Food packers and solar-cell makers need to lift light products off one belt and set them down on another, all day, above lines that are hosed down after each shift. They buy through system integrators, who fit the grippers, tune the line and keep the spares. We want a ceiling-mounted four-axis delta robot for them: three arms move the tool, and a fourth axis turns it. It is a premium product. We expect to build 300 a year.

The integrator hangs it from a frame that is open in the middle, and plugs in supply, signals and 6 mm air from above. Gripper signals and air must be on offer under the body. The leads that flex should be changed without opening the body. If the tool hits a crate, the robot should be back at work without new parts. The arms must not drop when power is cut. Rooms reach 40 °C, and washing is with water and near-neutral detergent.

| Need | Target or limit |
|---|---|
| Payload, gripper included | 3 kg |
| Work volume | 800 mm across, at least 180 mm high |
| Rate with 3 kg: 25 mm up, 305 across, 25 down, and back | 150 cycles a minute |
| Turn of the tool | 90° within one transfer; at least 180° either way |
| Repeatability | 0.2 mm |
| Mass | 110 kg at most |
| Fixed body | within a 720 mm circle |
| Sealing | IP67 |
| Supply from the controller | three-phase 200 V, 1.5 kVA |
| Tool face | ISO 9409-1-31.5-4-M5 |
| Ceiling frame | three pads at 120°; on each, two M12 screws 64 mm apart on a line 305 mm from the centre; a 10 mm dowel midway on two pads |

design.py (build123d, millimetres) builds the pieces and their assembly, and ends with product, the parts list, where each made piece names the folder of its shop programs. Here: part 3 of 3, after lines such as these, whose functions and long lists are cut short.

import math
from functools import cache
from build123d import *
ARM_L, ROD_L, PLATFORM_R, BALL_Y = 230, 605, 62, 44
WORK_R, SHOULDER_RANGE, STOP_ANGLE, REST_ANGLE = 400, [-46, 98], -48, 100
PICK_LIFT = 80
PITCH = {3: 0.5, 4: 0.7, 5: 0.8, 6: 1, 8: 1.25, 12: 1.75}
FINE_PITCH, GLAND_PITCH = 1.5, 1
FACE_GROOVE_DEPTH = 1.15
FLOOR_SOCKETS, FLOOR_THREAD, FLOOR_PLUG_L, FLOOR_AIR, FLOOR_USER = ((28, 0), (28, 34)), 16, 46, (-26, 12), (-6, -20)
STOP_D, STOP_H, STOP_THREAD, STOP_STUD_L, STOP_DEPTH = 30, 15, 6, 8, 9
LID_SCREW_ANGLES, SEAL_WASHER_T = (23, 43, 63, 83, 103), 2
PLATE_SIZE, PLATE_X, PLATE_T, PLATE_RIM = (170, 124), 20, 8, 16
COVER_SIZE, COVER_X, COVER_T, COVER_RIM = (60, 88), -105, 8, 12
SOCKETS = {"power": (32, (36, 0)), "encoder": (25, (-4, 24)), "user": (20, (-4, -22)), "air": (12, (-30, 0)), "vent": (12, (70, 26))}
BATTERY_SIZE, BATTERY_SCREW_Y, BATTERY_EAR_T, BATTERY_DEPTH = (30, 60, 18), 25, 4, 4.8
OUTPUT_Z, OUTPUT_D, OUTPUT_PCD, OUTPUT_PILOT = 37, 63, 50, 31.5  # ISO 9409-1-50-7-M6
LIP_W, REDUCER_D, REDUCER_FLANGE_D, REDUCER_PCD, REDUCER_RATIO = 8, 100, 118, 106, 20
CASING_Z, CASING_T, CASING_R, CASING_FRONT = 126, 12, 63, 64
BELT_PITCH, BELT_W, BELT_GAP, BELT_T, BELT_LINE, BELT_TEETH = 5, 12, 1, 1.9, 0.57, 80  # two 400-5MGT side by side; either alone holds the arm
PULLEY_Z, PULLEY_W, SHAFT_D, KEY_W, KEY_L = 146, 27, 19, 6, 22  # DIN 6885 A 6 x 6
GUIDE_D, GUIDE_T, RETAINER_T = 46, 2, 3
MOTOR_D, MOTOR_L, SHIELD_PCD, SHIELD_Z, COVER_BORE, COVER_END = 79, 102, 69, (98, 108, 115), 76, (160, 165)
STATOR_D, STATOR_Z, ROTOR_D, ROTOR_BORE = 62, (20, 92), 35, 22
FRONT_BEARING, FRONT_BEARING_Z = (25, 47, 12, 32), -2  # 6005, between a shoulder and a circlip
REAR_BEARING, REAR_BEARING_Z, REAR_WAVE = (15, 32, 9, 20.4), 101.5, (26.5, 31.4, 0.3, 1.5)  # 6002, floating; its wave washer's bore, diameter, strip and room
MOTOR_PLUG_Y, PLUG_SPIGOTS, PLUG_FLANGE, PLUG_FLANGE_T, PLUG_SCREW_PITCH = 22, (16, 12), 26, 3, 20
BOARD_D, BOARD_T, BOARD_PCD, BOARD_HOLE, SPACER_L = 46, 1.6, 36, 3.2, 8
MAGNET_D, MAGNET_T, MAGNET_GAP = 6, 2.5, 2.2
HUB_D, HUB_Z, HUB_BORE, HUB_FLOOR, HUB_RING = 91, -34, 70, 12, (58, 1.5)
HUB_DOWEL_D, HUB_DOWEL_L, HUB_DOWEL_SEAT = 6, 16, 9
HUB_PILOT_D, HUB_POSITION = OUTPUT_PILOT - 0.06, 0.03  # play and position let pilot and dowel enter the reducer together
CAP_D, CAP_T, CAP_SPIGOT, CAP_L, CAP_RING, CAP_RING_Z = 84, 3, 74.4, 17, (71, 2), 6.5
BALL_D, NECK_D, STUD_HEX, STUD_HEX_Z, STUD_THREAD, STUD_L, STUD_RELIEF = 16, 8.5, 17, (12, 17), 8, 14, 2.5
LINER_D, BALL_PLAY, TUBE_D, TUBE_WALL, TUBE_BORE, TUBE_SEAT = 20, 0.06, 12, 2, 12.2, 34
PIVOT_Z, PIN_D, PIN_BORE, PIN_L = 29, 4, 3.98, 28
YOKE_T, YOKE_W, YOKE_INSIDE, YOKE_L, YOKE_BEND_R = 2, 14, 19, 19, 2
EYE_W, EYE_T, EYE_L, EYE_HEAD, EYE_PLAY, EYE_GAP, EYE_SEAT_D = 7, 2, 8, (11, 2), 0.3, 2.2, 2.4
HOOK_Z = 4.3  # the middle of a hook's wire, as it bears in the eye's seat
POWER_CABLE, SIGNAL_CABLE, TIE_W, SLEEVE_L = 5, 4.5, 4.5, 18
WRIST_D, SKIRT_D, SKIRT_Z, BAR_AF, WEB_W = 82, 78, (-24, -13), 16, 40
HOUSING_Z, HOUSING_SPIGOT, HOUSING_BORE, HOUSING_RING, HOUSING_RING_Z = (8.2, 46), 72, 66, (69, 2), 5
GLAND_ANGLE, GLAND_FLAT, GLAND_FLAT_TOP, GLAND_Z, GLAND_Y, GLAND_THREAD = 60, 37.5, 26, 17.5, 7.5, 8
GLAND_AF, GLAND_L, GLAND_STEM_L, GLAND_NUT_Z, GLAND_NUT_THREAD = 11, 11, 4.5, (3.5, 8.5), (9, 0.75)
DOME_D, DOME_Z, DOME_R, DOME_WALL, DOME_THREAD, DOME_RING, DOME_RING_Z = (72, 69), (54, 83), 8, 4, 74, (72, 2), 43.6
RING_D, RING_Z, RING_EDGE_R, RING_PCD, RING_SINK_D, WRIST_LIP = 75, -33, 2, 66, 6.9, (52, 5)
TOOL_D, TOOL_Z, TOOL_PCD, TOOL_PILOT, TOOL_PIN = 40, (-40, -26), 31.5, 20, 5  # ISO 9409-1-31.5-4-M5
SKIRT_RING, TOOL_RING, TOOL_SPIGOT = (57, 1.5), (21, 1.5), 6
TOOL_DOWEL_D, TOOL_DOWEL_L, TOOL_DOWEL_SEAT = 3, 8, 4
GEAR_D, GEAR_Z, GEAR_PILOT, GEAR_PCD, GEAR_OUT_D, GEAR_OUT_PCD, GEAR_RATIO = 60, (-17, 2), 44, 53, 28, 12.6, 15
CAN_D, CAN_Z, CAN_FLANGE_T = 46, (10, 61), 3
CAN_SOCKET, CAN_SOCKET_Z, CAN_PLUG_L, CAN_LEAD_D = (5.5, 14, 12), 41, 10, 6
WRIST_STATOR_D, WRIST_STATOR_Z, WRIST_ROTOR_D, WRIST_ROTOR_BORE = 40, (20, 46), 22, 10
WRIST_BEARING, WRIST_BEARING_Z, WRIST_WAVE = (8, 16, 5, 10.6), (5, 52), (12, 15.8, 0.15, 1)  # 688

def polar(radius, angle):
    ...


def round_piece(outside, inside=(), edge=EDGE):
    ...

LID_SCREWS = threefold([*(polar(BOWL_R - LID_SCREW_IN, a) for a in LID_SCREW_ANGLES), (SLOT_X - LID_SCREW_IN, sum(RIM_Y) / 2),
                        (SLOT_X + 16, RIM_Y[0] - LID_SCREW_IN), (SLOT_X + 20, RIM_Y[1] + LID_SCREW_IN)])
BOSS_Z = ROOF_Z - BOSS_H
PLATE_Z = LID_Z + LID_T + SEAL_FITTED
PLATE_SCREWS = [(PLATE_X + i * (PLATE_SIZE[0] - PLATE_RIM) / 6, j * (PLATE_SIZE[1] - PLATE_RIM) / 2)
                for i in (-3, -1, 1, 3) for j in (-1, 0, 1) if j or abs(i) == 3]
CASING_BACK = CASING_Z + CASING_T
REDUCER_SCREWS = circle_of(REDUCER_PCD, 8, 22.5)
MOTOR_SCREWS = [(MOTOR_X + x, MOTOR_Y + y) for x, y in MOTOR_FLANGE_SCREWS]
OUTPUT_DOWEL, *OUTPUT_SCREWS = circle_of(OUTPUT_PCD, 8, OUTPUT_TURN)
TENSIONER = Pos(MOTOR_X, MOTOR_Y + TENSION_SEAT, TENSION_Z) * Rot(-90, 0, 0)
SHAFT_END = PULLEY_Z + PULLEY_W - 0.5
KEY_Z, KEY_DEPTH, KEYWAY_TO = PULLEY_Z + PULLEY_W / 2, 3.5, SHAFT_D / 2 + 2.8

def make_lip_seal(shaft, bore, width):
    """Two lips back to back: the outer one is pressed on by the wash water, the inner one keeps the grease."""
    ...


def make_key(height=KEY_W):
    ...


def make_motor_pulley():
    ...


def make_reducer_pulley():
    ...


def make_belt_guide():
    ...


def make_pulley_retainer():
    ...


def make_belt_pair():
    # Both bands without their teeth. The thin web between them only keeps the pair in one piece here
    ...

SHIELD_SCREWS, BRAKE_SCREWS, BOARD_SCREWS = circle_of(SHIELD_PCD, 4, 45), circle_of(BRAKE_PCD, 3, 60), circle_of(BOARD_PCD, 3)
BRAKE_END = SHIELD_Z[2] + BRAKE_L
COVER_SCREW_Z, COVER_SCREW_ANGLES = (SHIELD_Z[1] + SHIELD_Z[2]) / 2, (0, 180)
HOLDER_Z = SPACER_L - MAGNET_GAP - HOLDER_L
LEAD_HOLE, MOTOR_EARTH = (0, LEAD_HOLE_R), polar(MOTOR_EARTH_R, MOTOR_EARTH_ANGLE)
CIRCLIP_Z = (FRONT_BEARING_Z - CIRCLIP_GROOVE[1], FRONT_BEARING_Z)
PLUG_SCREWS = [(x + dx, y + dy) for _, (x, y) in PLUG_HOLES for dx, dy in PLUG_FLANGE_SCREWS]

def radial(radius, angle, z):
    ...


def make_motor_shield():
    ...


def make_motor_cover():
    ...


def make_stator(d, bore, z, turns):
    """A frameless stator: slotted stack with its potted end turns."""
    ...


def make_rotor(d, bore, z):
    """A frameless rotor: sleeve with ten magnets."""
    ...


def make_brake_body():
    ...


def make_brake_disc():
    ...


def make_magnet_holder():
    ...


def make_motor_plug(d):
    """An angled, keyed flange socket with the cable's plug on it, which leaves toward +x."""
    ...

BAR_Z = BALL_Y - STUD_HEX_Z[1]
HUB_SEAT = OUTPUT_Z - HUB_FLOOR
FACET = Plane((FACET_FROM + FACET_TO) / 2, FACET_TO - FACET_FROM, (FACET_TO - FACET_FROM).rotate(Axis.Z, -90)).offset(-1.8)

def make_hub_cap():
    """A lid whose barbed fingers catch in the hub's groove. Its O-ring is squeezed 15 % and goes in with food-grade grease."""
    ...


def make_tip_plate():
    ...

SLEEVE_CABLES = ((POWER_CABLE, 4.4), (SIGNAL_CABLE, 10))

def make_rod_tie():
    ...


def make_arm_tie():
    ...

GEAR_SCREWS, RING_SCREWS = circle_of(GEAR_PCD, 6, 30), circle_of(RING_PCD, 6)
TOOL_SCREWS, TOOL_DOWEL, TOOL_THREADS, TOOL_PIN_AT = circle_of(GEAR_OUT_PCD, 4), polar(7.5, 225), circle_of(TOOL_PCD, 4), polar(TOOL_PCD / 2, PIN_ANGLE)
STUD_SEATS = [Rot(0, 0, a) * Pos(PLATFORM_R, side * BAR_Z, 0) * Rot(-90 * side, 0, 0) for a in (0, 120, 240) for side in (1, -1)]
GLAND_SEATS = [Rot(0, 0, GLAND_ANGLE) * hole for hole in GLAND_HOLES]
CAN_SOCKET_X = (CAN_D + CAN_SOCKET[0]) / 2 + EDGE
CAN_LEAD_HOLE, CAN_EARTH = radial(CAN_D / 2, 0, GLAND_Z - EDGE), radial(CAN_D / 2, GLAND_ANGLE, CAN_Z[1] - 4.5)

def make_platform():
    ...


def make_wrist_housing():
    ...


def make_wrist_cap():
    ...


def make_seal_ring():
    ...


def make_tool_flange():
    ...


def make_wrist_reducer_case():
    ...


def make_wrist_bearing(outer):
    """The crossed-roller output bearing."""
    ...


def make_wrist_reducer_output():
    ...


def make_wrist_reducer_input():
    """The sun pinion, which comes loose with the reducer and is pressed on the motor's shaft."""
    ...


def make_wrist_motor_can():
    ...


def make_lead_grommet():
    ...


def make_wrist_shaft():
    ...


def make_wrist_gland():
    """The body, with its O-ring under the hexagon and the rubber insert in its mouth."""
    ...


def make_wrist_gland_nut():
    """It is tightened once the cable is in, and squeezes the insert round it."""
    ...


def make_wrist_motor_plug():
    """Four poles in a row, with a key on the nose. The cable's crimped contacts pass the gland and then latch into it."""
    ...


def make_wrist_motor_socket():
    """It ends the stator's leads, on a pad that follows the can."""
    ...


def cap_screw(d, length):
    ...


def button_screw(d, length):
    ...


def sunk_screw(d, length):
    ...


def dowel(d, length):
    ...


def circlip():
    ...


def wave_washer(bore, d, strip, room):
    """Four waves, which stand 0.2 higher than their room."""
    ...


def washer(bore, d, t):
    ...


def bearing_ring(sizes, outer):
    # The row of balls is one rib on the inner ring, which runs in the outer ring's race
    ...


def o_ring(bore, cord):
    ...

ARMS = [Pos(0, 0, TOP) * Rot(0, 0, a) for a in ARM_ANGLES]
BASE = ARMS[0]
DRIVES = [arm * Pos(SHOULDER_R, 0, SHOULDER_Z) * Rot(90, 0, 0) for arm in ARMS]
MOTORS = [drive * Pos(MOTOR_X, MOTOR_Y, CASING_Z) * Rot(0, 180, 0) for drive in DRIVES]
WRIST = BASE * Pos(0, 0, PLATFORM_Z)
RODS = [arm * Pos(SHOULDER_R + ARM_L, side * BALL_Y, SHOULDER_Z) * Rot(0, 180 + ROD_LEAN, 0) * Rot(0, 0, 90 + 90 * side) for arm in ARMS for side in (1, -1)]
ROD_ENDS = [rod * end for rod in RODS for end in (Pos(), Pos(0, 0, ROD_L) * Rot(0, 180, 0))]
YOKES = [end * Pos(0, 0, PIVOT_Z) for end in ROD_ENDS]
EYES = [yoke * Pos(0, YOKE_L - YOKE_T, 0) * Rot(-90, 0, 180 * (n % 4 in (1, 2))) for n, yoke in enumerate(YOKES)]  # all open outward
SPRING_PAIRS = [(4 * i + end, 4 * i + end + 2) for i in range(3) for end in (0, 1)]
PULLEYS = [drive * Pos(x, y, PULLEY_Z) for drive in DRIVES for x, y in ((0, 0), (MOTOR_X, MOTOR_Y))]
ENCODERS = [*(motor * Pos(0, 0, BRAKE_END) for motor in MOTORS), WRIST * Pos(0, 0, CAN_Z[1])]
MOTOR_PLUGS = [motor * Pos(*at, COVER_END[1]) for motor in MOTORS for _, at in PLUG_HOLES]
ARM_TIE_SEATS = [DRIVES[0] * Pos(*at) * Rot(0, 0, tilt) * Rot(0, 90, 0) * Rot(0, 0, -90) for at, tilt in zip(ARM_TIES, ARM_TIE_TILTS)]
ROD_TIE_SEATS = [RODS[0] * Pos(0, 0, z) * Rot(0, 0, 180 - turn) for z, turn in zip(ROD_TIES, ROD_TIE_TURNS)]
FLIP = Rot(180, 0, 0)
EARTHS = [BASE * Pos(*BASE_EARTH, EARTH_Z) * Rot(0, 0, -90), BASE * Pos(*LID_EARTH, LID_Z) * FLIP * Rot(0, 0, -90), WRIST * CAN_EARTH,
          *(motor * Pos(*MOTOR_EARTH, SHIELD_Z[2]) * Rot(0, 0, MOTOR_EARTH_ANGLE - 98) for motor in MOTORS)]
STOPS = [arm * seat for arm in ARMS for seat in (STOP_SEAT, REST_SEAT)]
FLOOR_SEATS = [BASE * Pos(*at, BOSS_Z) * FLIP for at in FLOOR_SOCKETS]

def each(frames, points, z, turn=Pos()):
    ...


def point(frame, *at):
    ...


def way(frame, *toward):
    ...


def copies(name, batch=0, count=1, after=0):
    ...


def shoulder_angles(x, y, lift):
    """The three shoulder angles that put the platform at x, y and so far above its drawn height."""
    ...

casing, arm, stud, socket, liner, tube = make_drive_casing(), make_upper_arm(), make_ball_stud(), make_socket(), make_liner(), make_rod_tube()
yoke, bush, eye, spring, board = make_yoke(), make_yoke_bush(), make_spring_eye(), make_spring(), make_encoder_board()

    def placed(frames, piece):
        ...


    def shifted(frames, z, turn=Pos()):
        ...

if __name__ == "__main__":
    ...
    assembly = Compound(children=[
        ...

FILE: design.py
        *placed(shifted(MOTORS, CIRCLIP_Z[0] + 0.05), circlip()),  # Circlip
        *placed(shifted(MOTORS, REAR_BEARING_Z + REAR_BEARING[2]), wave_washer(*REAR_WAVE)),  # Motor wave washer
        *placed(MOTORS, make_motor_shield()),  # Motor shield
        *placed(each(MOTORS, SHIELD_SCREWS, SHIELD_Z[2]), cap_screw(3, 20)),  # Shield screw
        *placed(MOTORS, make_brake_body()),  # Brake body
        *placed(MOTORS, make_brake_disc()),  # Brake disc
        *placed(each(MOTORS, BRAKE_SCREWS, BRAKE_END), cap_screw(3, 30)),  # Brake screw
        *placed(shifted(ENCODERS, HOLDER_Z), make_magnet_holder()),  # Magnet holder
        *placed(shifted(ENCODERS, SPACER_L - MAGNET_GAP - MAGNET_T), round_piece([(MAGNET_D, 0, MAGNET_T)], edge=0.2)),  # Encoder magnet
        *placed(each(ENCODERS, BOARD_SCREWS, 0), washer(3.2, 6, SPACER_L)),  # Board spacer
        *placed(shifted(ENCODERS, SPACER_L + BOARD_T, FLIP), board),  # Encoder board
        *placed(each(ENCODERS, BOARD_SCREWS, SPACER_L + BOARD_T), cap_screw(3, 14)),  # Board screw
        *placed(MOTORS, make_motor_cover()),  # Motor cover
        *placed([motor * radial(MOTOR_D / 2, a, COVER_SCREW_Z) for motor in MOTORS for a in COVER_SCREW_ANGLES], button_screw(3, 6)),  # Motor cover screw
        *placed(MOTOR_PLUGS[::2], make_motor_plug(PLUG_SPIGOTS[0])),  # Motor power plug
        *placed(MOTOR_PLUGS[1::2], make_motor_plug(PLUG_SPIGOTS[1])),  # Motor encoder plug
        *placed(each(MOTORS, PLUG_SCREWS, COVER_END[1] + PLUG_FLANGE_T), cap_screw(3, 8)),  # Motor plug screw
        *placed(each(DRIVES, MOTOR_SCREWS, CASING_BACK), washer(6.4, 12, 1.6)),  # Motor washer
        *placed(each(DRIVES, MOTOR_SCREWS, CASING_BACK + 1.6), cap_screw(6, 25)),  # Motor screw
        *placed([drive * TENSIONER for drive in DRIVES], cap_screw(4, 14)),  # Tension screw
        *placed([seat * Pos(0, SHAFT_D / 2 - KEY_DEPTH, KEY_Z - PULLEY_Z) * Rot(-90, 0, 0) for seat in PULLEYS], make_key()),  # Key
        *placed(shifted(PULLEYS[1::2], -GUIDE_T), make_belt_guide()),  # Belt guide
        *placed(shifted(PULLEYS[::2], 0, Rot(0, 0, 90)), make_reducer_pulley()),  # Reducer pulley
        *placed(shifted(PULLEYS[1::2], 0, Rot(0, 0, 90)), make_motor_pulley()),  # Motor pulley
        *placed(shifted(DRIVES, PULLEY_Z + (PULLEY_W - BELT_GAP) / 2 - BELT_W), make_belt_pair()),  # Belt pair
        *placed(shifted(PULLEYS, PULLEY_W), make_pulley_retainer()),  # Pulley retainer
        *placed(shifted(PULLEYS, PULLEY_W + RETAINER_T), cap_screw(6, 16)),  # Pulley screw
        *placed(DRIVES, arm),  # Upper arm
        *placed(each(DRIVES, [OUTPUT_DOWEL], OUTPUT_Z - HUB_DOWEL_SEAT), dowel(HUB_DOWEL_D, HUB_DOWEL_L)),  # Hub dowel
        *placed(each(DRIVES, OUTPUT_SCREWS, HUB_SEAT, FLIP), cap_screw(6, 25)),  # Hub screw
        *placed(shifted(DRIVES, HUB_Z), make_hub_cap()),  # Hub cap
        *placed(shifted(DRIVES, HUB_Z + CAP_RING_Z), o_ring(*CAP_RING)),  # Hub O-ring
        *placed(shifted(DRIVES, OUTPUT_Z - FACE_GROOVE_DEPTH / 2), o_ring(*HUB_RING)),  # Hub face O-ring
        *placed([drive * FACET.location for drive in DRIVES], make_tip_plate()),  # Tip plate
        *placed([end * Rot(-90, 0, 0) for end in ROD_ENDS], stud),  # Ball stud
        *placed(RODS, tube),  # Rod tube
        *placed(ROD_ENDS, socket),  # Socket
        *placed([end * Rot(-90, 0, 0) for end in ROD_ENDS], liner),  # Liner
        *placed([pivot * Rot(0, 90, 0) * Pos(0, 0, -PIN_L / 2) for pivot in YOKES], dowel(PIN_D, PIN_L)),  # Yoke pin
        *placed(YOKES, yoke),  # Yoke
        *placed([pivot * Rot(0, turn, 0) for pivot in YOKES for turn in (90, -90)], bush),  # Yoke bush
        *placed([seat * Pos(0, EYE_T / 2, 0) * Rot(90, 0, 0) for seat in EYES], eye),  # Spring eye
        *placed([EYES[first] * Pos(0, 0, HOOK_Z) * Rot(0, 0, 90) for first, _ in SPRING_PAIRS], spring),  # Spring
        *placed(ARM_TIE_SEATS, make_arm_tie()),  # Arm cable tie
        *placed(ROD_TIE_SEATS, make_rod_tie()),  # Rod cable tie
        WRIST * make_platform(),  # Platform-1
        WRIST * make_wrist_reducer_case(),  # Wrist reducer case-1
        WRIST * make_wrist_bearing(True),  # Wrist output bearing outer ring-1
        WRIST * make_wrist_bearing(False),  # Wrist output bearing inner ring-1
        WRIST * make_wrist_reducer_output(),  # Wrist reducer output-1
        WRIST * make_wrist_reducer_input(),  # Wrist reducer input-1
        WRIST * Rot(0, 0, GLAND_ANGLE) * make_wrist_housing(),  # Wrist housing-1
        WRIST * Pos(0, 0, HOUSING_RING_Z) * o_ring(*HOUSING_RING),  # Housing O-ring-1
        WRIST * make_wrist_motor_can(),  # Wrist motor can-1
        WRIST * make_stator(WRIST_STATOR_D, WRIST_ROTOR_D + 1, WRIST_STATOR_Z, 5),  # Wrist stator-1
        WRIST * CAN_LEAD_HOLE * make_lead_grommet(),  # Lead grommet-1
        WRIST * make_wrist_motor_socket(),  # Wrist motor socket-1
        WRIST * make_wrist_motor_plug(),  # Wrist motor plug-1
        WRIST * make_wrist_shaft(),  # Wrist shaft-1
        WRIST * make_rotor(WRIST_ROTOR_D, WRIST_ROTOR_BORE, WRIST_STATOR_Z),  # Wrist rotor-1
        *placed([WRIST * Pos(0, 0, z) for z in WRIST_BEARING_Z], bearing_ring(WRIST_BEARING, True)),  # Wrist bearing outer ring
        *placed([WRIST * Pos(0, 0, z) for z in WRIST_BEARING_Z], bearing_ring(WRIST_BEARING, False)),  # Wrist bearing inner ring
        WRIST * Pos(0, 0, WRIST_BEARING_Z[0] - WRIST_WAVE[3]) * wave_washer(*WRIST_WAVE),  # Wrist wave washer-1
        *placed(each([WRIST], GEAR_SCREWS, CAN_Z[0] + CAN_FLANGE_T), cap_screw(3, 35)),  # Wrist screw
        *placed([WRIST * seat for seat in GLAND_SEATS], make_wrist_gland()),  # Wrist gland
        *placed([WRIST * seat for seat in GLAND_SEATS], make_wrist_gland_nut()),  # Wrist gland nut
        WRIST * make_wrist_cap(),  # Wrist cap-1
        WRIST * Pos(0, 0, DOME_RING_Z) * o_ring(*DOME_RING),  # Cap O-ring-1
        WRIST * make_seal_ring(),  # Seal ring-1
        WRIST * Pos(0, 0, SKIRT_Z[0] - FACE_GROOVE_DEPTH / 2) * o_ring(*SKIRT_RING),  # Skirt O-ring-1
        *placed(each([WRIST], RING_SCREWS, RING_Z, FLIP), sunk_screw(3, 14)),  # Seal ring screw
        WRIST * Pos(0, 0, RING_Z) * make_lip_seal(TOOL_D, *WRIST_LIP),  # Wrist lip seal-1
        WRIST * make_tool_flange(),  # Tool flange-1
        WRIST * Pos(0, 0, TOOL_Z[1] - FACE_GROOVE_DEPTH / 2) * o_ring(*TOOL_RING),  # Flange O-ring-1
        WRIST * Pos(*TOOL_DOWEL, TOOL_Z[1] - TOOL_DOWEL_SEAT) * dowel(TOOL_DOWEL_D, TOOL_DOWEL_L),  # Flange dowel-1
        *placed(each([WRIST], TOOL_SCREWS, TOOL_Z[0] + 8, FLIP), cap_screw(4, 12)),  # Flange screw
    ])

    def made(name, material, finish, **more):
        return {name: {"folder": name.lower().replace(" ", "_"), "material": material, "finish": finish, **more}}

    def bought(name, sold_as, finish=None, grams=None, **more):
        return {name: {"bought": sold_as, **({"finish": finish} if finish else {}), **({"grams": grams} if grams else {}), **more}}

    def thread(male, d, frame, length, pitch=None):
        return {"male": male, "d": d, "pitch": pitch or PITCH[d], "from": point(frame, 0, 0, 0), "to": point(frame, 0, 0, -length)}

    def tapped(d, points, z, length, turn=Pos()):
        return [thread(False, d, frame, length) for frame in each([Pos()], points, z, turn)]

    white, alloy, sheet, stainless, steel = "#e3e7e6 paint", "aluminium 6061-T6", "aluminium 5052-H32", "stainless steel 304", "steel C45"
    reducer = "two-stage planetary reducer 20:1, with crossed-roller bearing and stainless ISO 9409-1-50 output, 110 N m rated, 200 N m peak"
    wrist_reducer = "flat planetary reducer 15:1, 60 across, with crossed-roller bearing and stainless output, 12 N m peak"
    motor = "frameless AC servo motor 62 x 72, 200 V 1000 W, 3.18 N m, potted"
    wrist_motor = "frameless AC servo motor 40 x 26, 200 V 100 W, 0.32 N m, potted"
    brake = "spring-applied brake 24 V 8 W, 3.2 N m, with centring spigot"
    floor_power = "keyed M12 connector, S-coded, 3 poles and earth, 630 V 12 A, IP67: panel socket with M16 stem and moulded plug"
    floor_encoder = "keyed M12 connector, A-coded, 8 poles, 30 V 2 A, IP67: panel socket with M16 stem and moulded plug"
    wrist_connector = "keyed, latching crimp connector, 4 poles at 3 mm, 600 V 5 A: socket on an adhesive pad, and plug"
    gland = "cable gland M8 x 1 with clamping cap nut, 11 across flats, for 3.5 to 5 mm, stainless, IP68, with O-ring; strain relief to EN 62444"
    pieces = {
        **made("Base", "cast iron", white),
        **made("Lid", sheet, white),
        **made("Lid gasket", "rubber EPDM", "black rubber"),
        **made("Plate gasket", "rubber EPDM", "black rubber"),
        **made("Battery gasket", "rubber EPDM", "black rubber"),
        **made("Connector plate", sheet, "aluminium"),
        **made("Battery cover", sheet, "aluminium"),
        **made("Drive casing", "aluminium A356", "aluminium"),
        **made("Seal sleeve", alloy, white),
        **made("Seal carrier", alloy, "aluminium"),
        **made("Motor housing", alloy, "aluminium"),
        **made("Motor shield", alloy, "aluminium"),
        **made("Motor cover", alloy, "black anodised aluminium"),
        **made("Motor shaft", steel, "steel"),
        **made("Belt guide", stainless, "stainless steel"),
        **made("Pulley retainer", stainless, "stainless steel"),
        **made("Magnet holder", "brass C360", "brass"),
        **made("Encoder board", "FR4", "green"),
        **made("Upper arm", "aluminium A356", white, threads=[thread(False, STUD_THREAD, Pos(ARM_L, 0, side * BAR_Z) * Rot(90 - 90 * side, 0, 0), STUD_L + 2) for side in (1, -1)]),
        **made("Hub cap", "acetal (POM)", "#15171a plastic"),
        **made("Tip plate", stainless, "stainless steel"),
        **made("Ball stud", "stainless steel 303", "stainless steel", threads=[thread(True, STUD_THREAD, Pos(0, 0, STUD_HEX_Z[1] + STUD_L), STUD_L - 3)]),
        **made("Socket", alloy, "aluminium"),
        **made("Liner", "acetal (POM)", "#d9d4c3 plastic"),
        **made("Yoke", stainless, "stainless steel"),
        **made("Yoke bush", "acetal (POM)", "white plastic"),
        **made("Spring eye", "stainless spring steel 301", "stainless steel"),
        **made("Spring", stainless, "stainless steel"),
        **made("Platform", alloy, "aluminium", threads=[thread(False, STUD_THREAD, seat, STUD_L + 2) for seat in STUD_SEATS]),
        **made("Wrist housing", alloy, "aluminium", threads=[thread(False, DOME_THREAD, Pos(0, 0, HOUSING_Z[1] - 5.5), 9.5, FINE_PITCH)]),
        **made("Wrist cap", "acetal (POM)", "white plastic", threads=[thread(True, DOME_THREAD, Pos(0, 0, HOUSING_Z[1] - 8), 6, FINE_PITCH)]),
        **made("Wrist motor can", alloy, "aluminium"),
        **made("Wrist shaft", steel, "steel"),
        **made("Seal ring", alloy, "aluminium"),
        **made("Tool flange", "stainless steel 303", "stainless steel"),
        **bought("Battery", "lithium encoder backup battery 3.6 V 2.4 Ah, in its holder with fuse, lead and plug", "blue plastic", 45),
        **bought("Power connector", "keyed circular panel socket M32, 23 poles, 250 V 16 A, IP67, with sealing ring", "nickel", 110, threads=[thread(True, SOCKETS["power"][0], Pos(), 7, FINE_PITCH)]),
        **bought("Encoder connector", "keyed circular panel socket M25, 17 poles, 60 V 2 A, IP67, with sealing ring; takes no M20 or M32 plug", "nickel", 70,
                 threads=[thread(True, SOCKETS["encoder"][0], Pos(), 7, FINE_PITCH)]),
        **bought("Signal connector", "keyed circular panel socket M20, 19 poles, 60 V 2 A, IP67, with sealing ring", "nickel", 50, threads=[thread(True, 20, Pos(), 7, FINE_PITCH)]),
        **bought("Air union", "push-in bulkhead union for 6 mm tube, stainless, with sealing ring", "stainless steel", 22, threads=[thread(True, 12, Pos(), 12, FINE_PITCH)]),
        **bought("Vent", "membrane vent M12 x 1.5, stainless, IP69K, with sealing ring", "stainless steel", 14, threads=[thread(True, 12, Pos(), 8, FINE_PITCH)]),
        **bought("Floor power socket", floor_power, "stainless steel", 30, threads=[thread(True, FLOOR_THREAD, Pos(), 7, FINE_PITCH)]),
        **bought("Floor power plug", floor_power, "black plastic", 16),
        **bought("Floor encoder socket", floor_encoder, "stainless steel", 30, threads=[thread(True, FLOOR_THREAD, Pos(), 7, FINE_PITCH)]),
        **bought("Floor encoder plug", floor_encoder, "black plastic", 16),
        **bought("Wrist motor socket", wrist_connector, "black plastic", 1.5),
        **bought("Lead grommet", "push-in silicone grommet for a 6 mm hole, bore 4", "black rubber", 0.1, material="silicone"),
        **bought("Wrist motor plug", wrist_connector, "black plastic", 1),
        **bought("Lid screw", "self-sealing countersunk screw M6 x 16, stainless, with an O-ring under its head", "stainless steel", 4.5, threads=[thread(True, 6, Pos(0, 0, -4), 12)]),
        **{name: {"bought": "hexagon screw M4 x 16, stainless, with captive EPDM sealing washer", "finish": "stainless steel", "grams": 2.6,
                  "threads": [thread(True, 4, Pos(), 16 - SEAL_WASHER_T)]} for name in ("Plate screw", "Battery cover screw")},
        **bought("Sleeve resin", "elastic polyurethane sealant, white, non-sag, food grade, for joints that move 20 %", "#e3e7e6 plastic", 10),
        **bought("Sleeve dam", "closed-cell polyethylene foam backing strip, 4.3 x 5", "grey plastic", 0.3, material="foam"),
        **bought("Wrist gland", gland, "stainless steel", 4,
                 threads=[thread(True, GLAND_THREAD, Pos(), GLAND_STEM_L, GLAND_PITCH), thread(True, GLAND_NUT_THREAD[0], Pos(0, 0, GLAND_NUT_Z[1] - 1), 4.5, GLAND_NUT_THREAD[1])]),
        **bought("Wrist gland nut", gland, "stainless steel", 3, threads=[thread(False, GLAND_NUT_THREAD[0], Pos(0, 0, GLAND_NUT_Z[1]), 5, GLAND_NUT_THREAD[1])]),
        **bought("Arm stop", "polyurethane buffer 30 x 15, 90 Shore A, on a stainless plate with M6 x 8 stud, 20 J", "white plastic", 24, threads=[thread(True, STOP_THREAD, Pos(), STOP_STUD_L)]),
        **bought("Reducer case", reducer, "blackened steel", 2350, threads=tapped(6, REDUCER_SCREWS, CASING_Z, 12)),
        **bought("Output bearing outer ring", reducer, "steel", 180),
        **bought("Output bearing inner ring", reducer, "steel", 150),
        **bought("Reducer output", reducer, "stainless steel", 1650, threads=tapped(6, OUTPUT_SCREWS, OUTPUT_Z, 15, FLIP)),
        **bought("Reducer input", reducer, "steel", 195, threads=tapped(6, [(0, 0)], SHAFT_END, 15)),
        **bought("Shoulder stator", motor, "copper", 1100),
        **bought("Shoulder rotor", motor, "steel", 305),
        **bought("Brake body", brake, "zinc steel", 380, threads=tapped(3, BOARD_SCREWS, BRAKE_END, 8)),
        **bought("Brake disc", brake, "blackened steel", 35),
        **bought("Motor power plug", "angled keyed flange socket with plug, 6 poles and earth, latching crimp contacts, 630 V 14 A", "nickel", 65),
        **bought("Motor encoder plug", "angled keyed flange socket with plug, 8 poles, latching crimp contacts, 30 V 2 A", "nickel", 40),
        **bought("Earth lug", "crimp ring terminal M4, toothed, tinned copper", "zinc steel", 1),
        **bought("Casing dowel", "dowel pin with internal thread ISO 8735 6 x 24", "steel", 5),
        **bought("Circlip", "circlip for bores DIN 472 47 x 1.75", "blackened steel", 7.5, material="spring steel", flexible=True),
        **bought("Motor wave washer", "wave spring washer for a 32 mm bearing, 3 mm free, 80 N at 1.5 mm", "blackened steel", 0.6, material="spring steel", flexible=True),
        **bought("Wrist wave washer", "wave spring washer for a 16 mm bearing, 1.7 mm free, 20 N at 1 mm", "blackened steel", 0.1, material="spring steel", flexible=True),
        **bought("Motor pulley", "timing pulley 24-5MGT-25, hobbed aluminium, bore 19 H7 with keyway", "aluminium", 47),
        **bought("Reducer pulley", "timing pulley 30-5MGT-25, hobbed aluminium, bore 19 H7 with keyway", "aluminium", 91),
        **bought("Belt pair", "two separate toothed belts 400-5MGT, cut 12 wide from one sleeve, glass cord, 336 N working pull each", "black rubber", 38, material="rubber CR"),
        **bought("Key", "parallel key DIN 6885 A 6 x 6 x 22", "steel", 6),
        **bought("Shoulder lip seal", "shaft lip seal 63 x 80 x 8 with two opposed lips, FKM", "#4a3228 rubber", 25, material="rubber FKM"),
        **bought("Wrist lip seal", "shaft lip seal 40 x 52 x 5 with two opposed lips, FKM", "#4a3228 rubber", 7, material="rubber FKM"),
        **bought("Rod tube", "high-modulus carbon fibre tube 12 x 8, 200 GPa along its axis, 537 long", "#17181a plastic", 52, material="carbon fibre"),
        **bought("Arm cable tie", "detectable nylon cable tie with cushion, on an M4 stud mount", "#1546a8 plastic", 2, material="PA6", threads=[thread(True, 4, Rot(-90, 0, 0), 6)]),
        **bought("Rod cable tie", "detectable nylon cable tie with cushion", "#1546a8 plastic", 2, material="PA6"),
        **bought("Wrist reducer case", wrist_reducer, "blackened steel", 230),
        **bought("Wrist output bearing outer ring", wrist_reducer, "steel", 21),
        **bought("Wrist output bearing inner ring", wrist_reducer, "steel", 17),
        **bought("Wrist reducer output", wrist_reducer, "stainless steel", 125, threads=tapped(4, TOOL_SCREWS, TOOL_Z[1], 8, FLIP)),
        **bought("Wrist reducer input", wrist_reducer, "steel", 6),
        **bought("Wrist stator", wrist_motor, "copper", 170),
        **bought("Wrist rotor", wrist_motor, "steel", 55),
        **bought("Encoder magnet", "diametrically magnetised NdFeB disc 6 x 2.5 for angle sensors, N35SH, 150 C", "nickel", 0.5),
        **bought("Board spacer", "spacer sleeve 3.2 x 6 x 8, brass", "brass", 1.3),
        **{name: {"bought": size, "finish": "stainless steel"} for name, size in {
            "Yoke pin": "ISO2338 4x28", "Seal ring screw": "ISO10642 M3x14", "Flange screw": "ISO4762 M4x12"}.items()},
        **{name: {"bought": size} for name, size in {
            "Battery screw": "ISO4762 M3x8", "Casing screw": "ISO4762 M8x30", "Earth screw": "ISO4762 M4x6", "Reducer screw": "ISO4762 M6x20", "Shoulder O-ring": "ORING 88x5",
            "Front bearing outer ring": "BEARING 6005", "Front bearing inner ring": "BEARING 6005", "Rear bearing outer ring": "BEARING 6002",
            "Rear bearing inner ring": "BEARING 6002", "Shield screw": "ISO4762 M3x20", "Brake screw": "ISO4762 M3x30",
            "Board screw": "ISO4762 M3x14", "Motor cover screw": "ISO7380 M3x6", "Motor plug screw": "ISO4762 M3x8", "Motor washer": "ISO7089 M6", "Motor screw": "ISO4762 M6x25",
            "Tension screw": "ISO4762 M4x14", "Pulley screw": "ISO4762 M6x16", "Hub dowel": "ISO2338 6x16", "Hub screw": "ISO4762 M6x25", "Hub O-ring": "ORING 71x2",
            "Housing O-ring": "ORING 69x2", "Cap O-ring": "ORING 72x2", "Wrist bearing outer ring": "BEARING 688", "Wrist bearing inner ring": "BEARING 688",
            "Wrist screw": "ISO4762 M3x35", "Flange dowel": "ISO2338 3x8", "Hub face O-ring": "ORING 58x1.5", "Skirt O-ring": "ORING 57x1.5", "Flange O-ring": "ORING 21x1.5"}.items()},
    }

    def put(names, frame=Pos(), toward=None, travel=None, **more):
        names = [names] if isinstance(names, str) else names
        return {"put": names, **({"from": way(frame, *toward), "travel": travel} if toward else {}), **more}

    def group(name, *steps):
        return {"group": name, "steps": list(steps)}

    def batch(i, *names):
        return [f"{name}-{i + 1}" for name in names]

    Z, NZ = (0, 0, 1), (0, 0, -1)
    bodies, joints, joins, loops, couples, drives, springs, cables = {"frame": ["Base-1"]}, [], [], [], [], [], [], []
    drive_steps, arm_steps, rod_steps = [], [], []

    def hinge(name, on, moves, frame, **more):
        joints.append({"name": name, "type": "hinge", "on": on, "moves": moves, "at": point(frame, 0, 0, 0), "axis": way(frame, *Z), **more})

    def join(i, how, *names):
        joins.append([*batch(i, *names), how])

    def earth_steps(n, travel):
        return [put(batch(n, name), EARTHS[n], Z, travel) for name in ("Earth lug", "Earth screw")]

    def encoder_steps(i, frame):
        return [put(copies("Board spacer", i, 3), frame, Z, 20), put(batch(i, "Encoder board"), frame, Z, 20), put(copies("Board screw", i, 3), frame, Z, 25)]

    for i, (tag, drive, shaft) in enumerate(zip("ABC", DRIVES, MOTORS)):
        keys, retainers, ends = copies("Key", i, 2), copies("Pulley retainer", i, 2), copies("Pulley screw", i, 2)
        studs = [f"Ball stud-{4 * i + k}" for k in (1, 3)]
        ties = copies("Arm cable tie", 0, 2) if i == 0 else []
        bodies[f"arm {tag}"] = [*batch(i, "Upper arm", "Reducer output", "Output bearing inner ring", "Hub dowel", "Hub cap", "Hub O-ring", "Hub face O-ring", "Tip plate"),
                                *copies("Hub screw", i, 7), *studs, *ties]
        bodies[f"input {tag}"] = [*batch(i, "Reducer input", "Reducer pulley"), keys[0], retainers[0], ends[0]]
        bodies[f"rotor {tag}"] = [*batch(i, "Motor shaft", "Shoulder rotor", "Front bearing inner ring", "Rear bearing inner ring", "Brake disc", "Magnet holder", "Encoder magnet",
                                         "Motor pulley", "Belt guide"), keys[1], retainers[1], ends[1]]
        hinge(f"shoulder {tag}", "frame", f"arm {tag}", drive * Pos(0, 0, 73) * FLIP, range=SHOULDER_RANGE)
        hinge(f"input {tag}", "frame", f"input {tag}", drive * Pos(0, 0, CASING_Z) * FLIP)
        hinge(f"rotor {tag}", "frame", f"rotor {tag}", shaft * Pos(0, 0, FRONT_BEARING_Z + 6))
        couples += [{"follows": f"input {tag}", "drive": f"shoulder {tag}", "ratio": REDUCER_RATIO, "between": batch(i, "Reducer input", "Reducer output"), "unit": True},
                    {"follows": f"rotor {tag}", "drive": f"input {tag}", "between": batch(i, "Motor pulley", "Reducer pulley"), "belt": f"Belt pair-{i + 1}"}]
        drives.append({"joint": f"shoulder {tag}", "by": batch(i, "Shoulder stator", "Shoulder rotor"), "rated": 71, "peak": 180, "speed": 1000, "brake": True})
        for pair in (("Seal carrier", "Reducer case"), ("Shoulder lip seal", "Seal carrier"), ("Shoulder rotor", "Motor shaft"),
                     ("Front bearing inner ring", "Motor shaft"), ("Rear bearing inner ring", "Motor shaft"), ("Brake disc", "Motor shaft"), ("Hub dowel", "Upper arm")):
            join(i, "press", *pair)
        for pair in (("Shoulder stator", "Motor housing"), ("Magnet holder", "Motor shaft"), ("Encoder magnet", "Magnet holder"), ("Tip plate", "Upper arm"), ("Seal sleeve", "Sleeve resin")):
            join(i, "glue", *pair)
        joins += [[name, "Base-1", "glue"] for name in (*batch(i, "Sleeve resin"), *copies("Arm stop", i, 2))]
        for pair in (("Hub cap", "Upper arm"), ("Circlip", "Motor housing")):
            join(i, "snap", *pair)
        join(i, "press", "Shoulder O-ring", "Seal carrier")  # it is only stretched into its groove
        # The pulleys' screws and the ball studs are set in threadlocker.
        joins += [[end, holder, "glue"] for end, holder in zip(ends, batch(i, "Reducer input", "Motor shaft"))]
        joins += [[f"Ball stud-{4 * i + k}", f"Upper arm-{i + 1}" if k % 2 else "Platform-1", "glue"] for k in range(1, 5)]
        joins += [[pin, "Base-1", "press"] for pin in copies("Casing dowel", i, 2)]  # only m6 in H7, to be drawn out again; they stand upright in blind holes
        # The cover is held beside the motor while the leads' contacts latch into its sockets, and their slack is laid round the encoder as it goes on.
        # The motor's four screws go in loosely, and are tightened once the tension screw has drawn the belts taut.
        drive_steps += [
            group(f"cover {tag}", put(batch(i, "Motor cover")), put(batch(i, "Motor power plug", "Motor encoder plug"), shaft, Z, 15),
                  put(copies("Motor plug screw", i, len(PLUG_SCREWS)), shaft, Z, 35)),
            group(f"rotor {tag}", put(batch(i, "Motor shaft")), put(batch(i, "Shoulder rotor"), shaft, Z, 130),
                  put(batch(i, "Rear bearing inner ring", "Rear bearing outer ring"), shaft, Z, 50), put(batch(i, "Magnet holder"), shaft, Z, 10),
                  put(batch(i, "Encoder magnet"), shaft, Z, 10)),
            group(f"motor {tag}", put(batch(i, "Motor housing")), put(batch(i, "Shoulder stator"), shaft, Z, 100), put(f"@rotor {tag}", shaft, Z, 150),
                  put(batch(i, "Front bearing inner ring", "Front bearing outer ring"), shaft, NZ, 55), put(batch(i, "Circlip"), shaft, NZ, 40),
                  put(batch(i, "Motor wave washer"), shaft, Z, 40), put(batch(i, "Motor shield"), shaft, Z, 60), put(copies("Shield screw", i, 4), shaft, Z, 55), *earth_steps(3 + i, 40),
                  put(batch(i, "Brake body", "Brake disc"), shaft, Z, 40), put(copies("Brake screw", i, 3), shaft, Z, 40), *encoder_steps(i, shaft), put(f"@cover {tag}", shaft, Z, 50),
                  *(put(name, shaft * Rot(0, 0, a), (1, 0, 0), 15) for name, a in zip(copies("Motor cover screw", i, 2), COVER_SCREW_ANGLES))),
            group(f"drive {tag}", put(batch(i, "Drive casing")),
                  put(batch(i, "Reducer case", "Output bearing outer ring", "Output bearing inner ring", "Reducer output", "Reducer input"), drive, NZ, 110),
                  put(copies("Reducer screw", i, 8), drive, Z, 50), put(batch(i, "Seal carrier"), drive, NZ, 40), put(batch(i, "Shoulder lip seal"), drive, NZ, 20),
                  put(batch(i, "Shoulder O-ring"), drive, NZ, 25), put(batch(i, "Seal sleeve"), drive, NZ, 30), put(f"@motor {tag}", drive, NZ, 110), put(copies("Motor washer", i, 4), drive, Z, 30),
                  put(copies("Motor screw", i, 4), drive, Z, 50), put(batch(i, "Belt guide"), drive, Z, 35), put(keys, drive, (0, 1, 0), 15),
                  put(batch(i, "Reducer pulley", "Motor pulley"), drive, Z, 35), put(batch(i, "Belt pair"), drive, Z, 35), put(retainers, drive, Z, 10), put(ends, drive, Z, 25),
                  put(batch(i, "Tension screw"), drive * TENSIONER, Z, 20)),
            put(f"@drive {tag}", path=[[24 * v for v in way(drive, *Z)], [0, 0, 300]]),
            put(copies("Casing dowel", i, 2), BASE, Z, 140), put(copies("Casing screw", i, 4), BASE, Z, 140),
            put(batch(i, "Sleeve dam"), drive, NZ, 25), put(batch(i, "Sleeve resin"), in_place="poured")]
        # With its brake released the arm is swung to bring each hub screw to the outside, where a straight driver passes the next lobe.
        arm_steps += [
            group(f"arm {tag}", put(batch(i, "Upper arm")), put(batch(i, "Hub dowel"), drive, Z, 20), put(batch(i, "Tip plate"), drive * FACET.location, Z, 10),
                  put(batch(i, "Hub face O-ring"), drive, Z, 10), put(studs[0], drive, NZ, 25), put(studs[1], drive, Z, 25), *([put(ties, drive, NZ, 15)] if ties else [])),
            put(batch(2 * i, "Arm stop"), STOPS[2 * i], Z, 200), put(batch(2 * i + 1, "Arm stop"), STOPS[2 * i + 1], Z, 150),
            put(f"@arm {tag}", path=[[12 * v for v in way(drive, *NZ)], [0, 0, -150]]),
            put(copies("Hub screw", i, 7), path=[[88 * v for v in way(drive, *NZ)], [0, 0, -150]]),
            group(f"cap {tag}", put(batch(i, "Hub cap")), put(batch(i, "Hub O-ring"), drive, Z, 15)), put(f"@cap {tag}", drive, NZ, 25)]

    rod_names = [f"rod {tag}{side}" for tag in "ABC" for side in (1, 2)]
    ball_range = {"tilt": [-42, 42], "lean": [-42, 42], "turn": [-120, 120]}

    for k, (name, rod) in enumerate(zip(rod_names, RODS)):
        ties = copies("Rod cable tie", 0, 4) if k == 0 else []
        bodies[name] = [f"Rod tube-{k + 1}", *copies("Socket", k, 2), *copies("Liner", k, 2), *copies("Yoke pin", k, 2), *ties]
        upper, lower = ({"type": "ball", "at": point(rod, 0, 0, z), "axis": way(rod, 0, side, 0)} for z, side in ((0, 1), (ROD_L, -1)))
        joints.append({"name": f"elbow {name[4:]}", "on": f"arm {name[4]}", "moves": name, **upper, "range": ball_range})
        if k == 0:
            joints.append({"name": "platform ball", "on": name, "moves": "platform", **lower, "range": ball_range})
        else:
            loops.append({"between": [name, "platform"], **lower, "axis": way(rod, *Z)})
        joins += [[tie, "Rod tube-1", "tie"] for tie in ties]
        steps = [put(f"Rod tube-{k + 1}")]
        for n in (2 * k, 2 * k + 1):
            end, bushes = ROD_ENDS[n], copies("Yoke bush", n, 2)
            join(n, "snap", "Liner", "Socket")
            join(n, "press", "Yoke pin", "Socket")
            joins += [[f"Socket-{n + 1}", f"Rod tube-{k + 1}", "glue"], *([bush_name, f"Yoke-{n + 1}", "snap"] for bush_name in bushes)]
            rod_steps.append(group(f"yoke {n + 1}", put(batch(n, "Yoke")), put(batch(n, "Spring eye"), end, (0, -1, 0), 35),
                                   put(bushes[0], end, (1, 0, 0), 12), put(bushes[1], end, (-1, 0, 0), 12)))
            steps += [put(batch(n, "Socket"), end, NZ, 25), put(batch(n, "Liner"), end, (0, 1, 0), 20), put(f"@yoke {n + 1}", end, (0, 1, 0), 20),
                      put(batch(n, "Yoke pin"), end, (1, 0, 0), 30)]
        rod_steps.append(group(name, *steps))

    # The yokes pivot on the rods' centre lines, so a spring keeps its length. It is only hooked in the eyes, and its pull keeps it in line
    for n, pair in enumerate(SPRING_PAIRS):
        link, (first, second) = f"spring link {n + 1}", (YOKES[k] * Rot(0, 90, 0) for k in pair)
        bodies[link] = [*(name for k in pair for name in (*batch(k, "Yoke", "Spring eye"), *copies("Yoke bush", k, 2))), f"Spring-{n + 1}"]
        hinge(link, rod_names[pair[0] // 2], link, first, range=[-42, 42])
        loops.append({"between": [rod_names[pair[1] // 2], link], "at": point(second, 0, 0, (YOKE_INSIDE + YOKE_T) / 2), "axis": way(second, *Z)})
        springs.append({"copy": f"Spring-{n + 1}", **{end: [link, point(EYES[k], 0, 0, HOOK_Z)] for end, k in zip(("from", "to"), pair)}})

    platform_studs = [f"Ball stud-{n}" for n in range(2, 13, 2)]
    wrist_bearings = [batch(n, "Wrist bearing inner ring", "Wrist bearing outer ring") for n in (0, 1)]
    bodies["platform"] = [*batch(0, "Platform", "Wrist reducer case", "Wrist output bearing outer ring", "Wrist housing", "Housing O-ring", "Wrist motor can", "Wrist stator",
                                 "Wrist cap", "Cap O-ring", "Seal ring", "Skirt O-ring", "Wrist lip seal", "Wrist wave washer", "Wrist motor socket", "Wrist motor plug", "Lead grommet"),
                          "Earth lug-3", "Earth screw-3", *platform_studs, *copies("Wrist bearing outer ring", 0, 2), *copies("Wrist screw", 0, 6),
                          *copies("Wrist gland", 0, 2), *copies("Wrist gland nut", 0, 2), *copies("Seal ring screw", 0, 6), *copies("Board spacer", 3, 3), *copies("Board screw", 3, 3), "Encoder board-4"]
    bodies["flange"] = [*batch(0, "Tool flange", "Wrist reducer output", "Wrist output bearing inner ring", "Flange dowel", "Flange O-ring"), *copies("Flange screw", 0, 4)]
    bodies["wrist rotor"] = [*batch(0, "Wrist shaft", "Wrist rotor", "Wrist reducer input"), *copies("Wrist bearing inner ring", 0, 2), "Magnet holder-4", "Encoder magnet-4"]
    hinge("wrist", "platform", "flange", WRIST * Pos(0, 0, -15), range=[-360, 360])
    hinge("wrist rotor", "platform", "wrist rotor", WRIST * Pos(0, 0, 7))
    couples.append({"follows": "wrist rotor", "drive": "wrist", "ratio": GEAR_RATIO, "between": ["Wrist reducer input-1", "Wrist reducer output-1"], "unit": True})
    drives.append({"joint": "wrist", "by": ["Wrist stator-1", "Wrist rotor-1"], "rated": 4.3, "peak": 12, "speed": 1400, "brake": False})
    for pair in (("Wrist rotor", "Wrist shaft"), ("Wrist reducer input", "Wrist shaft"), ("Wrist lip seal", "Seal ring"), ("Flange dowel", "Tool flange"),
                 ("Lead grommet", "Wrist motor can")):
        join(0, "press", *pair)
    joins += [["Wrist stator-1", "Wrist motor can-1", "glue"], ["Magnet holder-4", "Wrist shaft-1", "glue"], ["Encoder magnet-4", "Magnet holder-4", "glue"],
              *([inner, "Wrist shaft-1", "press"] for inner, _ in wrist_bearings), [wrist_bearings[1][1], "Wrist motor can-1", "glue"], ["Wrist motor socket-1", "Wrist motor can-1", "glue"]]
    # The flange's A4-80 screws are drawn to 4 kN each, and hold 16 N m by friction. Threadlocker keeps them, and seals their threads.
    joins += [[name, "Wrist reducer output-1", "glue"] for name in copies("Flange screw", 0, 4)]

    order = [
        put("Base-1"), *(put(name, BASE, NZ, 170) for name in ("Floor power socket-1", "Floor encoder socket-1", "Air union-2", "Signal connector-2")), *earth_steps(0, 130), *drive_steps,
        group("lid", put("Lid-1"), *earth_steps(1, 15)), put("Lid gasket-1", BASE, Z, 30), put("@lid", BASE, Z, 45), put(copies("Lid screw", 0, len(LID_SCREWS)), BASE, Z, 35),
        # The harness's slack is drawn up through the lid's window, and the connector plate is wired and piped above it.
        group("connectors", put("Connector plate-1"), *(put(name, BASE, Z, 45) for name in ("Air union-1", "Encoder connector-1", "Signal connector-1", "Power connector-1", "Vent-1"))),
        put("Plate gasket-1", BASE, Z, 20), put("@connectors", BASE, Z, 45), put(copies("Plate screw", 0, len(PLATE_SCREWS)), BASE, Z, 25), put("Battery gasket-1", BASE, Z, 20),
        group("battery", put("Battery cover-1"), put("Battery-1", BASE, NZ, 10), put(copies("Battery screw", 0, 2), BASE, NZ, 25)), put("@battery", BASE, Z, 40),
        put(copies("Battery cover screw", 0, 4), BASE, Z, 25), *arm_steps,
        group("wrist rotor", put("Wrist shaft-1"), put("Wrist rotor-1", WRIST, Z, 55), put(wrist_bearings[0], WRIST, NZ, 25), put(wrist_bearings[1], WRIST, Z, 25),
              put("Wrist reducer input-1", WRIST, NZ, 15), put("Magnet holder-4", WRIST, Z, 10), put("Encoder magnet-4", WRIST, Z, 10)),
        group("wrist stator", put("Wrist motor can-1"), put("Wrist stator-1", WRIST, NZ, 50), put(["Lead grommet-1", "Wrist motor socket-1"], WRIST, (1, 0, 0), 15)),
        group("wrist housing", put("Wrist housing-1"), put("Housing O-ring-1", WRIST, NZ, 10)),
        group("wrist cap", put("Wrist cap-1"), put("Cap O-ring-1", WRIST, NZ, 20)),
        group("seal ring", put("Seal ring-1"), put("Skirt O-ring-1", WRIST, Z, 10)),
        group("flange", put("Tool flange-1"), put("Flange dowel-1", WRIST, Z, 20), put("Flange O-ring-1", WRIST, Z, 10)),
        group("wrist", put("Platform-1"), *(put(name, ROD_ENDS[2 * k + 1], (0, -1, 0), 25) for k, name in enumerate(platform_studs)),
              put(batch(0, "Wrist reducer case", "Wrist output bearing outer ring", "Wrist output bearing inner ring", "Wrist reducer output"), WRIST, Z, 45),
              put("@wrist housing", WRIST, Z, 15), put("Wrist wave washer-1", WRIST, Z, 50), put("@wrist rotor", WRIST, Z, 65), put("@wrist stator", WRIST, Z, 65),
              put(copies("Wrist screw", 0, 6), WRIST, Z, 100), put("Earth lug-3", WRIST, Z, 45), put("Earth screw-3", EARTHS[2], Z, 25),
              *encoder_steps(3, WRIST), *(put(batch(n, name), WRIST * seat, Z, 15) for name in ("Wrist gland", "Wrist gland nut") for n, seat in enumerate(GLAND_SEATS)),
              put("Wrist motor plug-1", WRIST, Z, 30), put("@wrist cap", WRIST, Z, 50),
              put("@seal ring", WRIST, NZ, 15), put(copies("Seal ring screw", 0, 6), WRIST, NZ, 20), put("Wrist lip seal-1", WRIST, NZ, 10),
              put("@flange", WRIST, NZ, 20), put(copies("Flange screw", 0, 4), WRIST, NZ, 25)),
        *rod_steps, put(f"@{rod_names[0]}", RODS[0], (0, -1, 0), 20), put("@wrist", RODS[0], (0, 1, 0), 20),
        *(put(f"@{name}", rod, (0, -1, 0), 20) for name, rod in zip(rod_names[1:], RODS[1:])),
        *(put(f"Spring-{n + 1}", EYES[first], (1, 0, 0), 300) for n, (first, _) in enumerate(SPRING_PAIRS)),
        put(["Floor power plug-1", "Floor encoder plug-1"], BASE, NZ, 20), put(copies("Rod cable tie", 0, 4), in_place="tied"),
    ]

    # Supply, from the controller's cabinet (three-phase 200 V, 1.5 kVA, with the breaker and the fuses of all rails), through the sockets on the lid:
    # - 200 V three-phase from four amplifiers, by the power connector: 5.6 A rated and 14 A peak to each shoulder motor (8 mm cable, 4 x 1 mm2 with earth
    #   and a brake pair, to its upper plug), 0.9 A and 2.8 A to the wrist motor (5 mm cable, 4 x 0.34 mm2). The amplifiers limit peak and mean current.
    # - Earth, by the power connector, whose shell earths its plate: to a lug on the base and one on the lid, and through each motor's plug
    #   to a lug on that motor's bare metal.
    # - 24 V from the brake relay, by the power connector: 0.33 A to each shoulder brake, in that motor's power cable.
    # - 5 V, 0.1 A and an RS-485 pair from the servo control, by the encoder connector, to each of the four encoder boards (5 mm cables to the lower plugs, 4.5 mm to the wrist).
    #   Each board has a resetting fuse and a clamp at its input.
    # - 3.6 V from the battery, by the same encoder cables and two diodes and 470 ohms in series on each board (UL 1642): 5 microamps keep its turn counter alive
    #   when the cabinet is off.
    # - 24 V, 2 A for the user's valves and sensors, from signal connector 1 to signal connector 2 under the base, beside the 6 mm air line.
    # The two wrist cables are spares: each plugs into a socket under the base, and into the wrist's motor or encoder board. There a spare comes with
    # bare crimped contacts, which pass the gland and then latch into their plug's housing; the gland's nut is tightened last.
    # Every lead to the connector plate has slack to lift it by 100 mm.
    # The cabinet's two-channel stop button opens the motor contactors and the brake relay, so the springs set the brakes.
    def cable(d, *stations, finish="black rubber"):
        cables.append({"d": d, "finish": finish, "through": [[body, point(frame, *at), way(frame, *toward)] for body, frame, at, toward in stations]})

    def pin(name, x=0, y=0, toward=Z, body="frame"):
        return body, BASE * Pos(*SOCKETS[name][1], PLATE_Z + PLATE_T - 20), (x, y, 0), toward

    def encoder_lead(body, frame, *stations):
        cable(2, (body, frame, (-20, 0, SPACER_L - 2), (-1, 0, 0)), *((body, *station) for station in stations), finish="grey plastic")

    def coil(d, radius, source, at, finish):
        """From a socket on the plate, in one slack turn round the base's axis, to a fitting in the floor."""
        first, last = (math.degrees(math.atan2(p[1], p[0])) for p in (SOCKETS[source][1], at))
        turn = (last - first + 180) % 360 + 60
        cable(d, pin(source, toward=NZ), *(("frame", BASE * Rot(0, 0, first + 60 + turn * k / 3), (radius, 0, -50 - 14 * k), (0, 1, -0.3)) for k in range(4)),
              ("frame", BASE, (*at, BOSS_Z + 20), NZ), finish=finish)

    def slack(shaft, radius, *stations):
        """A lead's turn round the encoder, by which the cover lifts 100 mm. Stations: angle, height over the brake, and rise."""
        return [("frame", shaft * Rot(0, 0, angle), (radius, 0, BRAKE_END + z), (0, 1, rise)) for angle, z, rise in stations]

    earth = "#b5c91e plastic"
    for i, (frame, shaft) in enumerate(zip(ARMS, MOTORS)):
        x, y = polar(5, 120 * i + 25)
        down, up = Vector(44, 62).rotate(Axis.Z, 120 * i), Vector(*SOCKETS["power"][1]) + Vector(x, y) * 1.8
        cable(8, ("frame", MOTOR_PLUGS[2 * i], (34, 0, 13), (1, 0, 0)), ("frame", BASE, (down.X, down.Y, -72), NZ),
              ("frame", BASE, ((down.X + up.X) / 2, (down.Y + up.Y) / 2, -114), tuple(up - down)), ("frame", BASE, (up.X, up.Y, -72), Z),
              pin("power", 1.8 * x, 1.8 * y), finish="#e0701c plastic")
        cable(5, ("frame", MOTOR_PLUGS[2 * i + 1], (34, 0, 13), (1, 0, 0)), ("frame", frame, (10, 50, -108), (-1, -0.3, -0.1)), ("frame", frame, (-32, -5, -104), (0.2, -1, 0.2)),
              ("frame", frame, (0, -20, -70), (0.6, 0.4, 1)), pin("encoder", x, y), finish="#2f8f46 plastic")
        plug, turn = COVER_END[0], [(angle, 11, 0) for angle in (160, 215, 270, 325, 380)]
        cable(3, ("frame", shaft, (*LEAD_HOLE, STATOR_Z[1] + 4), Z), ("frame", shaft, (*LEAD_HOLE, BRAKE_END - 2), Z), *slack(shaft, 26.5, *turn),
              ("frame", shaft, (-1, MOTOR_PLUG_Y - 1.5, plug + 3), Z), finish="red plastic")
        cable(2, ("frame", shaft, (7, 26, BRAKE_END), Z), *slack(shaft, 29.5, (115, 13, 0), *turn), ("frame", shaft, (2, MOTOR_PLUG_Y + 0.5, plug + 3), Z), finish="yellow plastic")
        cable(2, ("frame", EARTHS[3 + i], (13, 0, 2), (1, 0, 0)), ("frame", shaft, (11, 31, SHIELD_Z[2] + 13), Z), ("frame", shaft, (10, 30.5, BRAKE_END), Z),
              *slack(shaft, 32, (105, 11, 0), *turn), ("frame", shaft, (-0.5, MOTOR_PLUG_Y + 2.5, plug + 3), Z), finish=earth)
        encoder_lead("frame", ENCODERS[i], *(station[1:] for station in slack(shaft, 35.5, *((angle, 5, 0) for angle in range(215, 516, 60)), (565, 12, 0.3))),
                     (shaft, (0, -MOTOR_PLUG_Y, plug + 3), Z))
    for y, colour in ((10, "red"), (13, "black")):
        cable(1.6, ("frame", BASE, (COVER_X + BATTERY_SIZE[0] / 2, y, PLATE_Z - 14), (1, 0, 0)), ("frame", BASE, (-60, y - 10, -60), NZ), ("frame", BASE, (-38, y, -100), (1, 0.4, 0)),
              pin("encoder", -3, y - 9), finish=f"{colour} plastic")
    for lug, angle, stations in zip(EARTHS, (-35, -70), ([((224, -106, -62), (-0.4, 0, 1)), ((107, -90, -21), (-1, 0.2, 0)), ((60, -60, -55), (0, 0.3, -1)), ((56, -30, -105), (0, 1, 0))],
                                                         [((45, -64, -45), (0, 0.3, -1)), ((44, -32, -118), (0, 1, 0))])):
        cable(3, ("frame", lug, (13, 0, 2), (1, 0, 0)), *(("frame", BASE, *station) for station in stations), pin("power", *polar(10, angle)), finish=earth)
    coil(6, 38, "user", FLOOR_USER, "grey plastic")
    coil(6, 46, "air", FLOOR_AIR, "blue plastic")
    for k, ((d, lane), at, source) in enumerate(zip(SLEEVE_CABLES, FLOOR_SOCKETS, ("power", "encoder"))):
        coil(d, 54 - 20 * k, source, at, "black rubber")
        mouth = WRIST * GLAND_SEATS[k]
        inner, outer = ([("arm A", seat, (0, lane + 2, z), Z) for z in (-SLEEVE_L / 2, SLEEVE_L / 2)] for seat in ARM_TIE_SEATS)
        cable(d, ("frame", FLOOR_SEATS[k], (0, 0, FLOOR_PLUG_L), Z), ("frame", BASE, (54, 28 + 16 * k, -242 - 4 * k), (0.6, 0.25, -0.8)),
              ("frame", BASE, (135, 48 + 6 * k, -278 - 5 * k), (1, 0, 0)), ("arm A", BASE, (194 + 5 * k, 42 + 6 * k, -226 - 2 * k), (0.5, -0.1, 0.85)), *inner, *outer,
              ("arm A", BASE, (421, 44 + 6 * k, -211), (0, 0.2, -1)), ("rod A1", BASE, (380, 56 + 5 * k, -249 + 4 * k), (-1, 0.05, -0.3)),
              *(("rod A1", seat, (0, lane + TUBE_D / 2, z), Z) for seat in ROD_TIE_SEATS for z in (-SLEEVE_L / 2, SLEEVE_L / 2)),
              ("rod A1", WRIST, (100 - 7 * k, 63 + 6 * k, 16), (0, 0.2, -1)), ("platform", WRIST, (77 - 2 * k, 74 + 6 * k, -14), (-1, 0.1, 0)),
              ("platform", mouth, (0, 0, GLAND_L + 2), NZ), ("platform", mouth, (0, 0, -GLAND_STEM_L), NZ))
    # The wrist motor's four cores lie side by side.
    plug_top = CAN_SOCKET_Z + CAN_SOCKET[2] + CAN_PLUG_L
    cable(1.6, ("platform", WRIST * GLAND_SEATS[0], (0, 0, -GLAND_STEM_L), NZ), ("platform", WRIST, (*polar(27, 42), 28), Z), ("platform", WRIST, (*polar(27, 32), plug_top), Z),
          ("platform", WRIST, (*polar(27, 16), plug_top + 7), (0.3, -1, 0)), ("platform", WRIST, (CAN_SOCKET_X, 0, plug_top), NZ), finish="red plastic")
    cable(1.6, ("platform", WRIST, (CAN_SOCKET_X, 0, CAN_SOCKET_Z), NZ), ("platform", WRIST * CAN_LEAD_HOLE, (0, 0, 4.5), NZ), ("platform", WRIST * CAN_LEAD_HOLE, (0, 0, -6), NZ), finish="red plastic")
    cable(1.6, ("platform", WRIST, (CAN_SOCKET_X, 4.5, CAN_SOCKET_Z), NZ), ("platform", WRIST, (*polar(25, 35), 30), (-0.6, 0.8, 0)), ("platform", EARTHS[2], (13, 0, 2), (-1, 0, 0)), finish=earth)
    encoder_lead("platform", ENCODERS[3], *((WRIST * Rot(0, 0, a), (27, 0, z), (0, -1, fall)) for a, z, fall in ((160, 64, -0.7), (125, 46, -1.2), (95, 26, -1.1))),
                 (WRIST * GLAND_SEATS[1], (0, 0, -GLAND_STEM_L), Z))

    def move(x, y, lift, turn, seconds):
        return {"move": {**shoulder_angles(x, y, lift), "wrist": turn}, "seconds": seconds}

    def pick(angle, turn):
        """Out to the rim of the work volume, down, up and back to the middle."""
        return [*(move(*polar(WORK_R, angle), lift, turn, seconds) for lift, seconds in ((PICK_LIFT, 0.6), (0, 0.3), (PICK_LIFT, 0.3))), move(0, 0, PICK_LIFT, 0, 0.6)]

    product = {
        "name": "Ceiling-mounted four-axis delta picking robot", "yearly": 300,
        "pieces": pieces, "bodies": bodies, "joins": joins, "joints": joints, "loops": loops, "couples": couples, "springs": springs, "drives": drives, "cables": cables,
        "tools": [{"on": "Tool flange-1", "at": point(WRIST, 0, 0, TOOL_Z[0]), "payload_kg": 3}],
        "order": order,
        # The hub's face, pilot and dowel seat are cut in one set-up.
        "tolerances": {"Upper arm": {"datums": [[0, (HUB_PILOT_D + OUTPUT_PCD) / 4, OUTPUT_Z], [0, HUB_PILOT_D / 2, OUTPUT_Z + 1]],
                                     "features": [{"at": [0, HUB_PILOT_D / 2, OUTPUT_Z + 1], "position": HUB_POSITION},
                                                  {"at": [*OUTPUT_DOWEL, OUTPUT_Z - HUB_DOWEL_SEAT / 2], "size": "H7", "position": HUB_POSITION}]}},
        "show": [move(0, 0, PICK_LIFT, 0, 0.4), *pick(240, 90), *pick(0, 200), *pick(180, -200), move(0, 0, 0, 0, 0.4)],
        "stands": False, "mounted": ["Base-1"],
        "spec": {"grams": 95000, "volts": 200, "watts": 1500, "ip": 67, "mates": [["Tool flange-1", "PCD 31.5"]],
                 "loads": [{"on": "Tool flange-1", "newtons": 170}]},  # 3 kg at 150 cycles a minute
    }
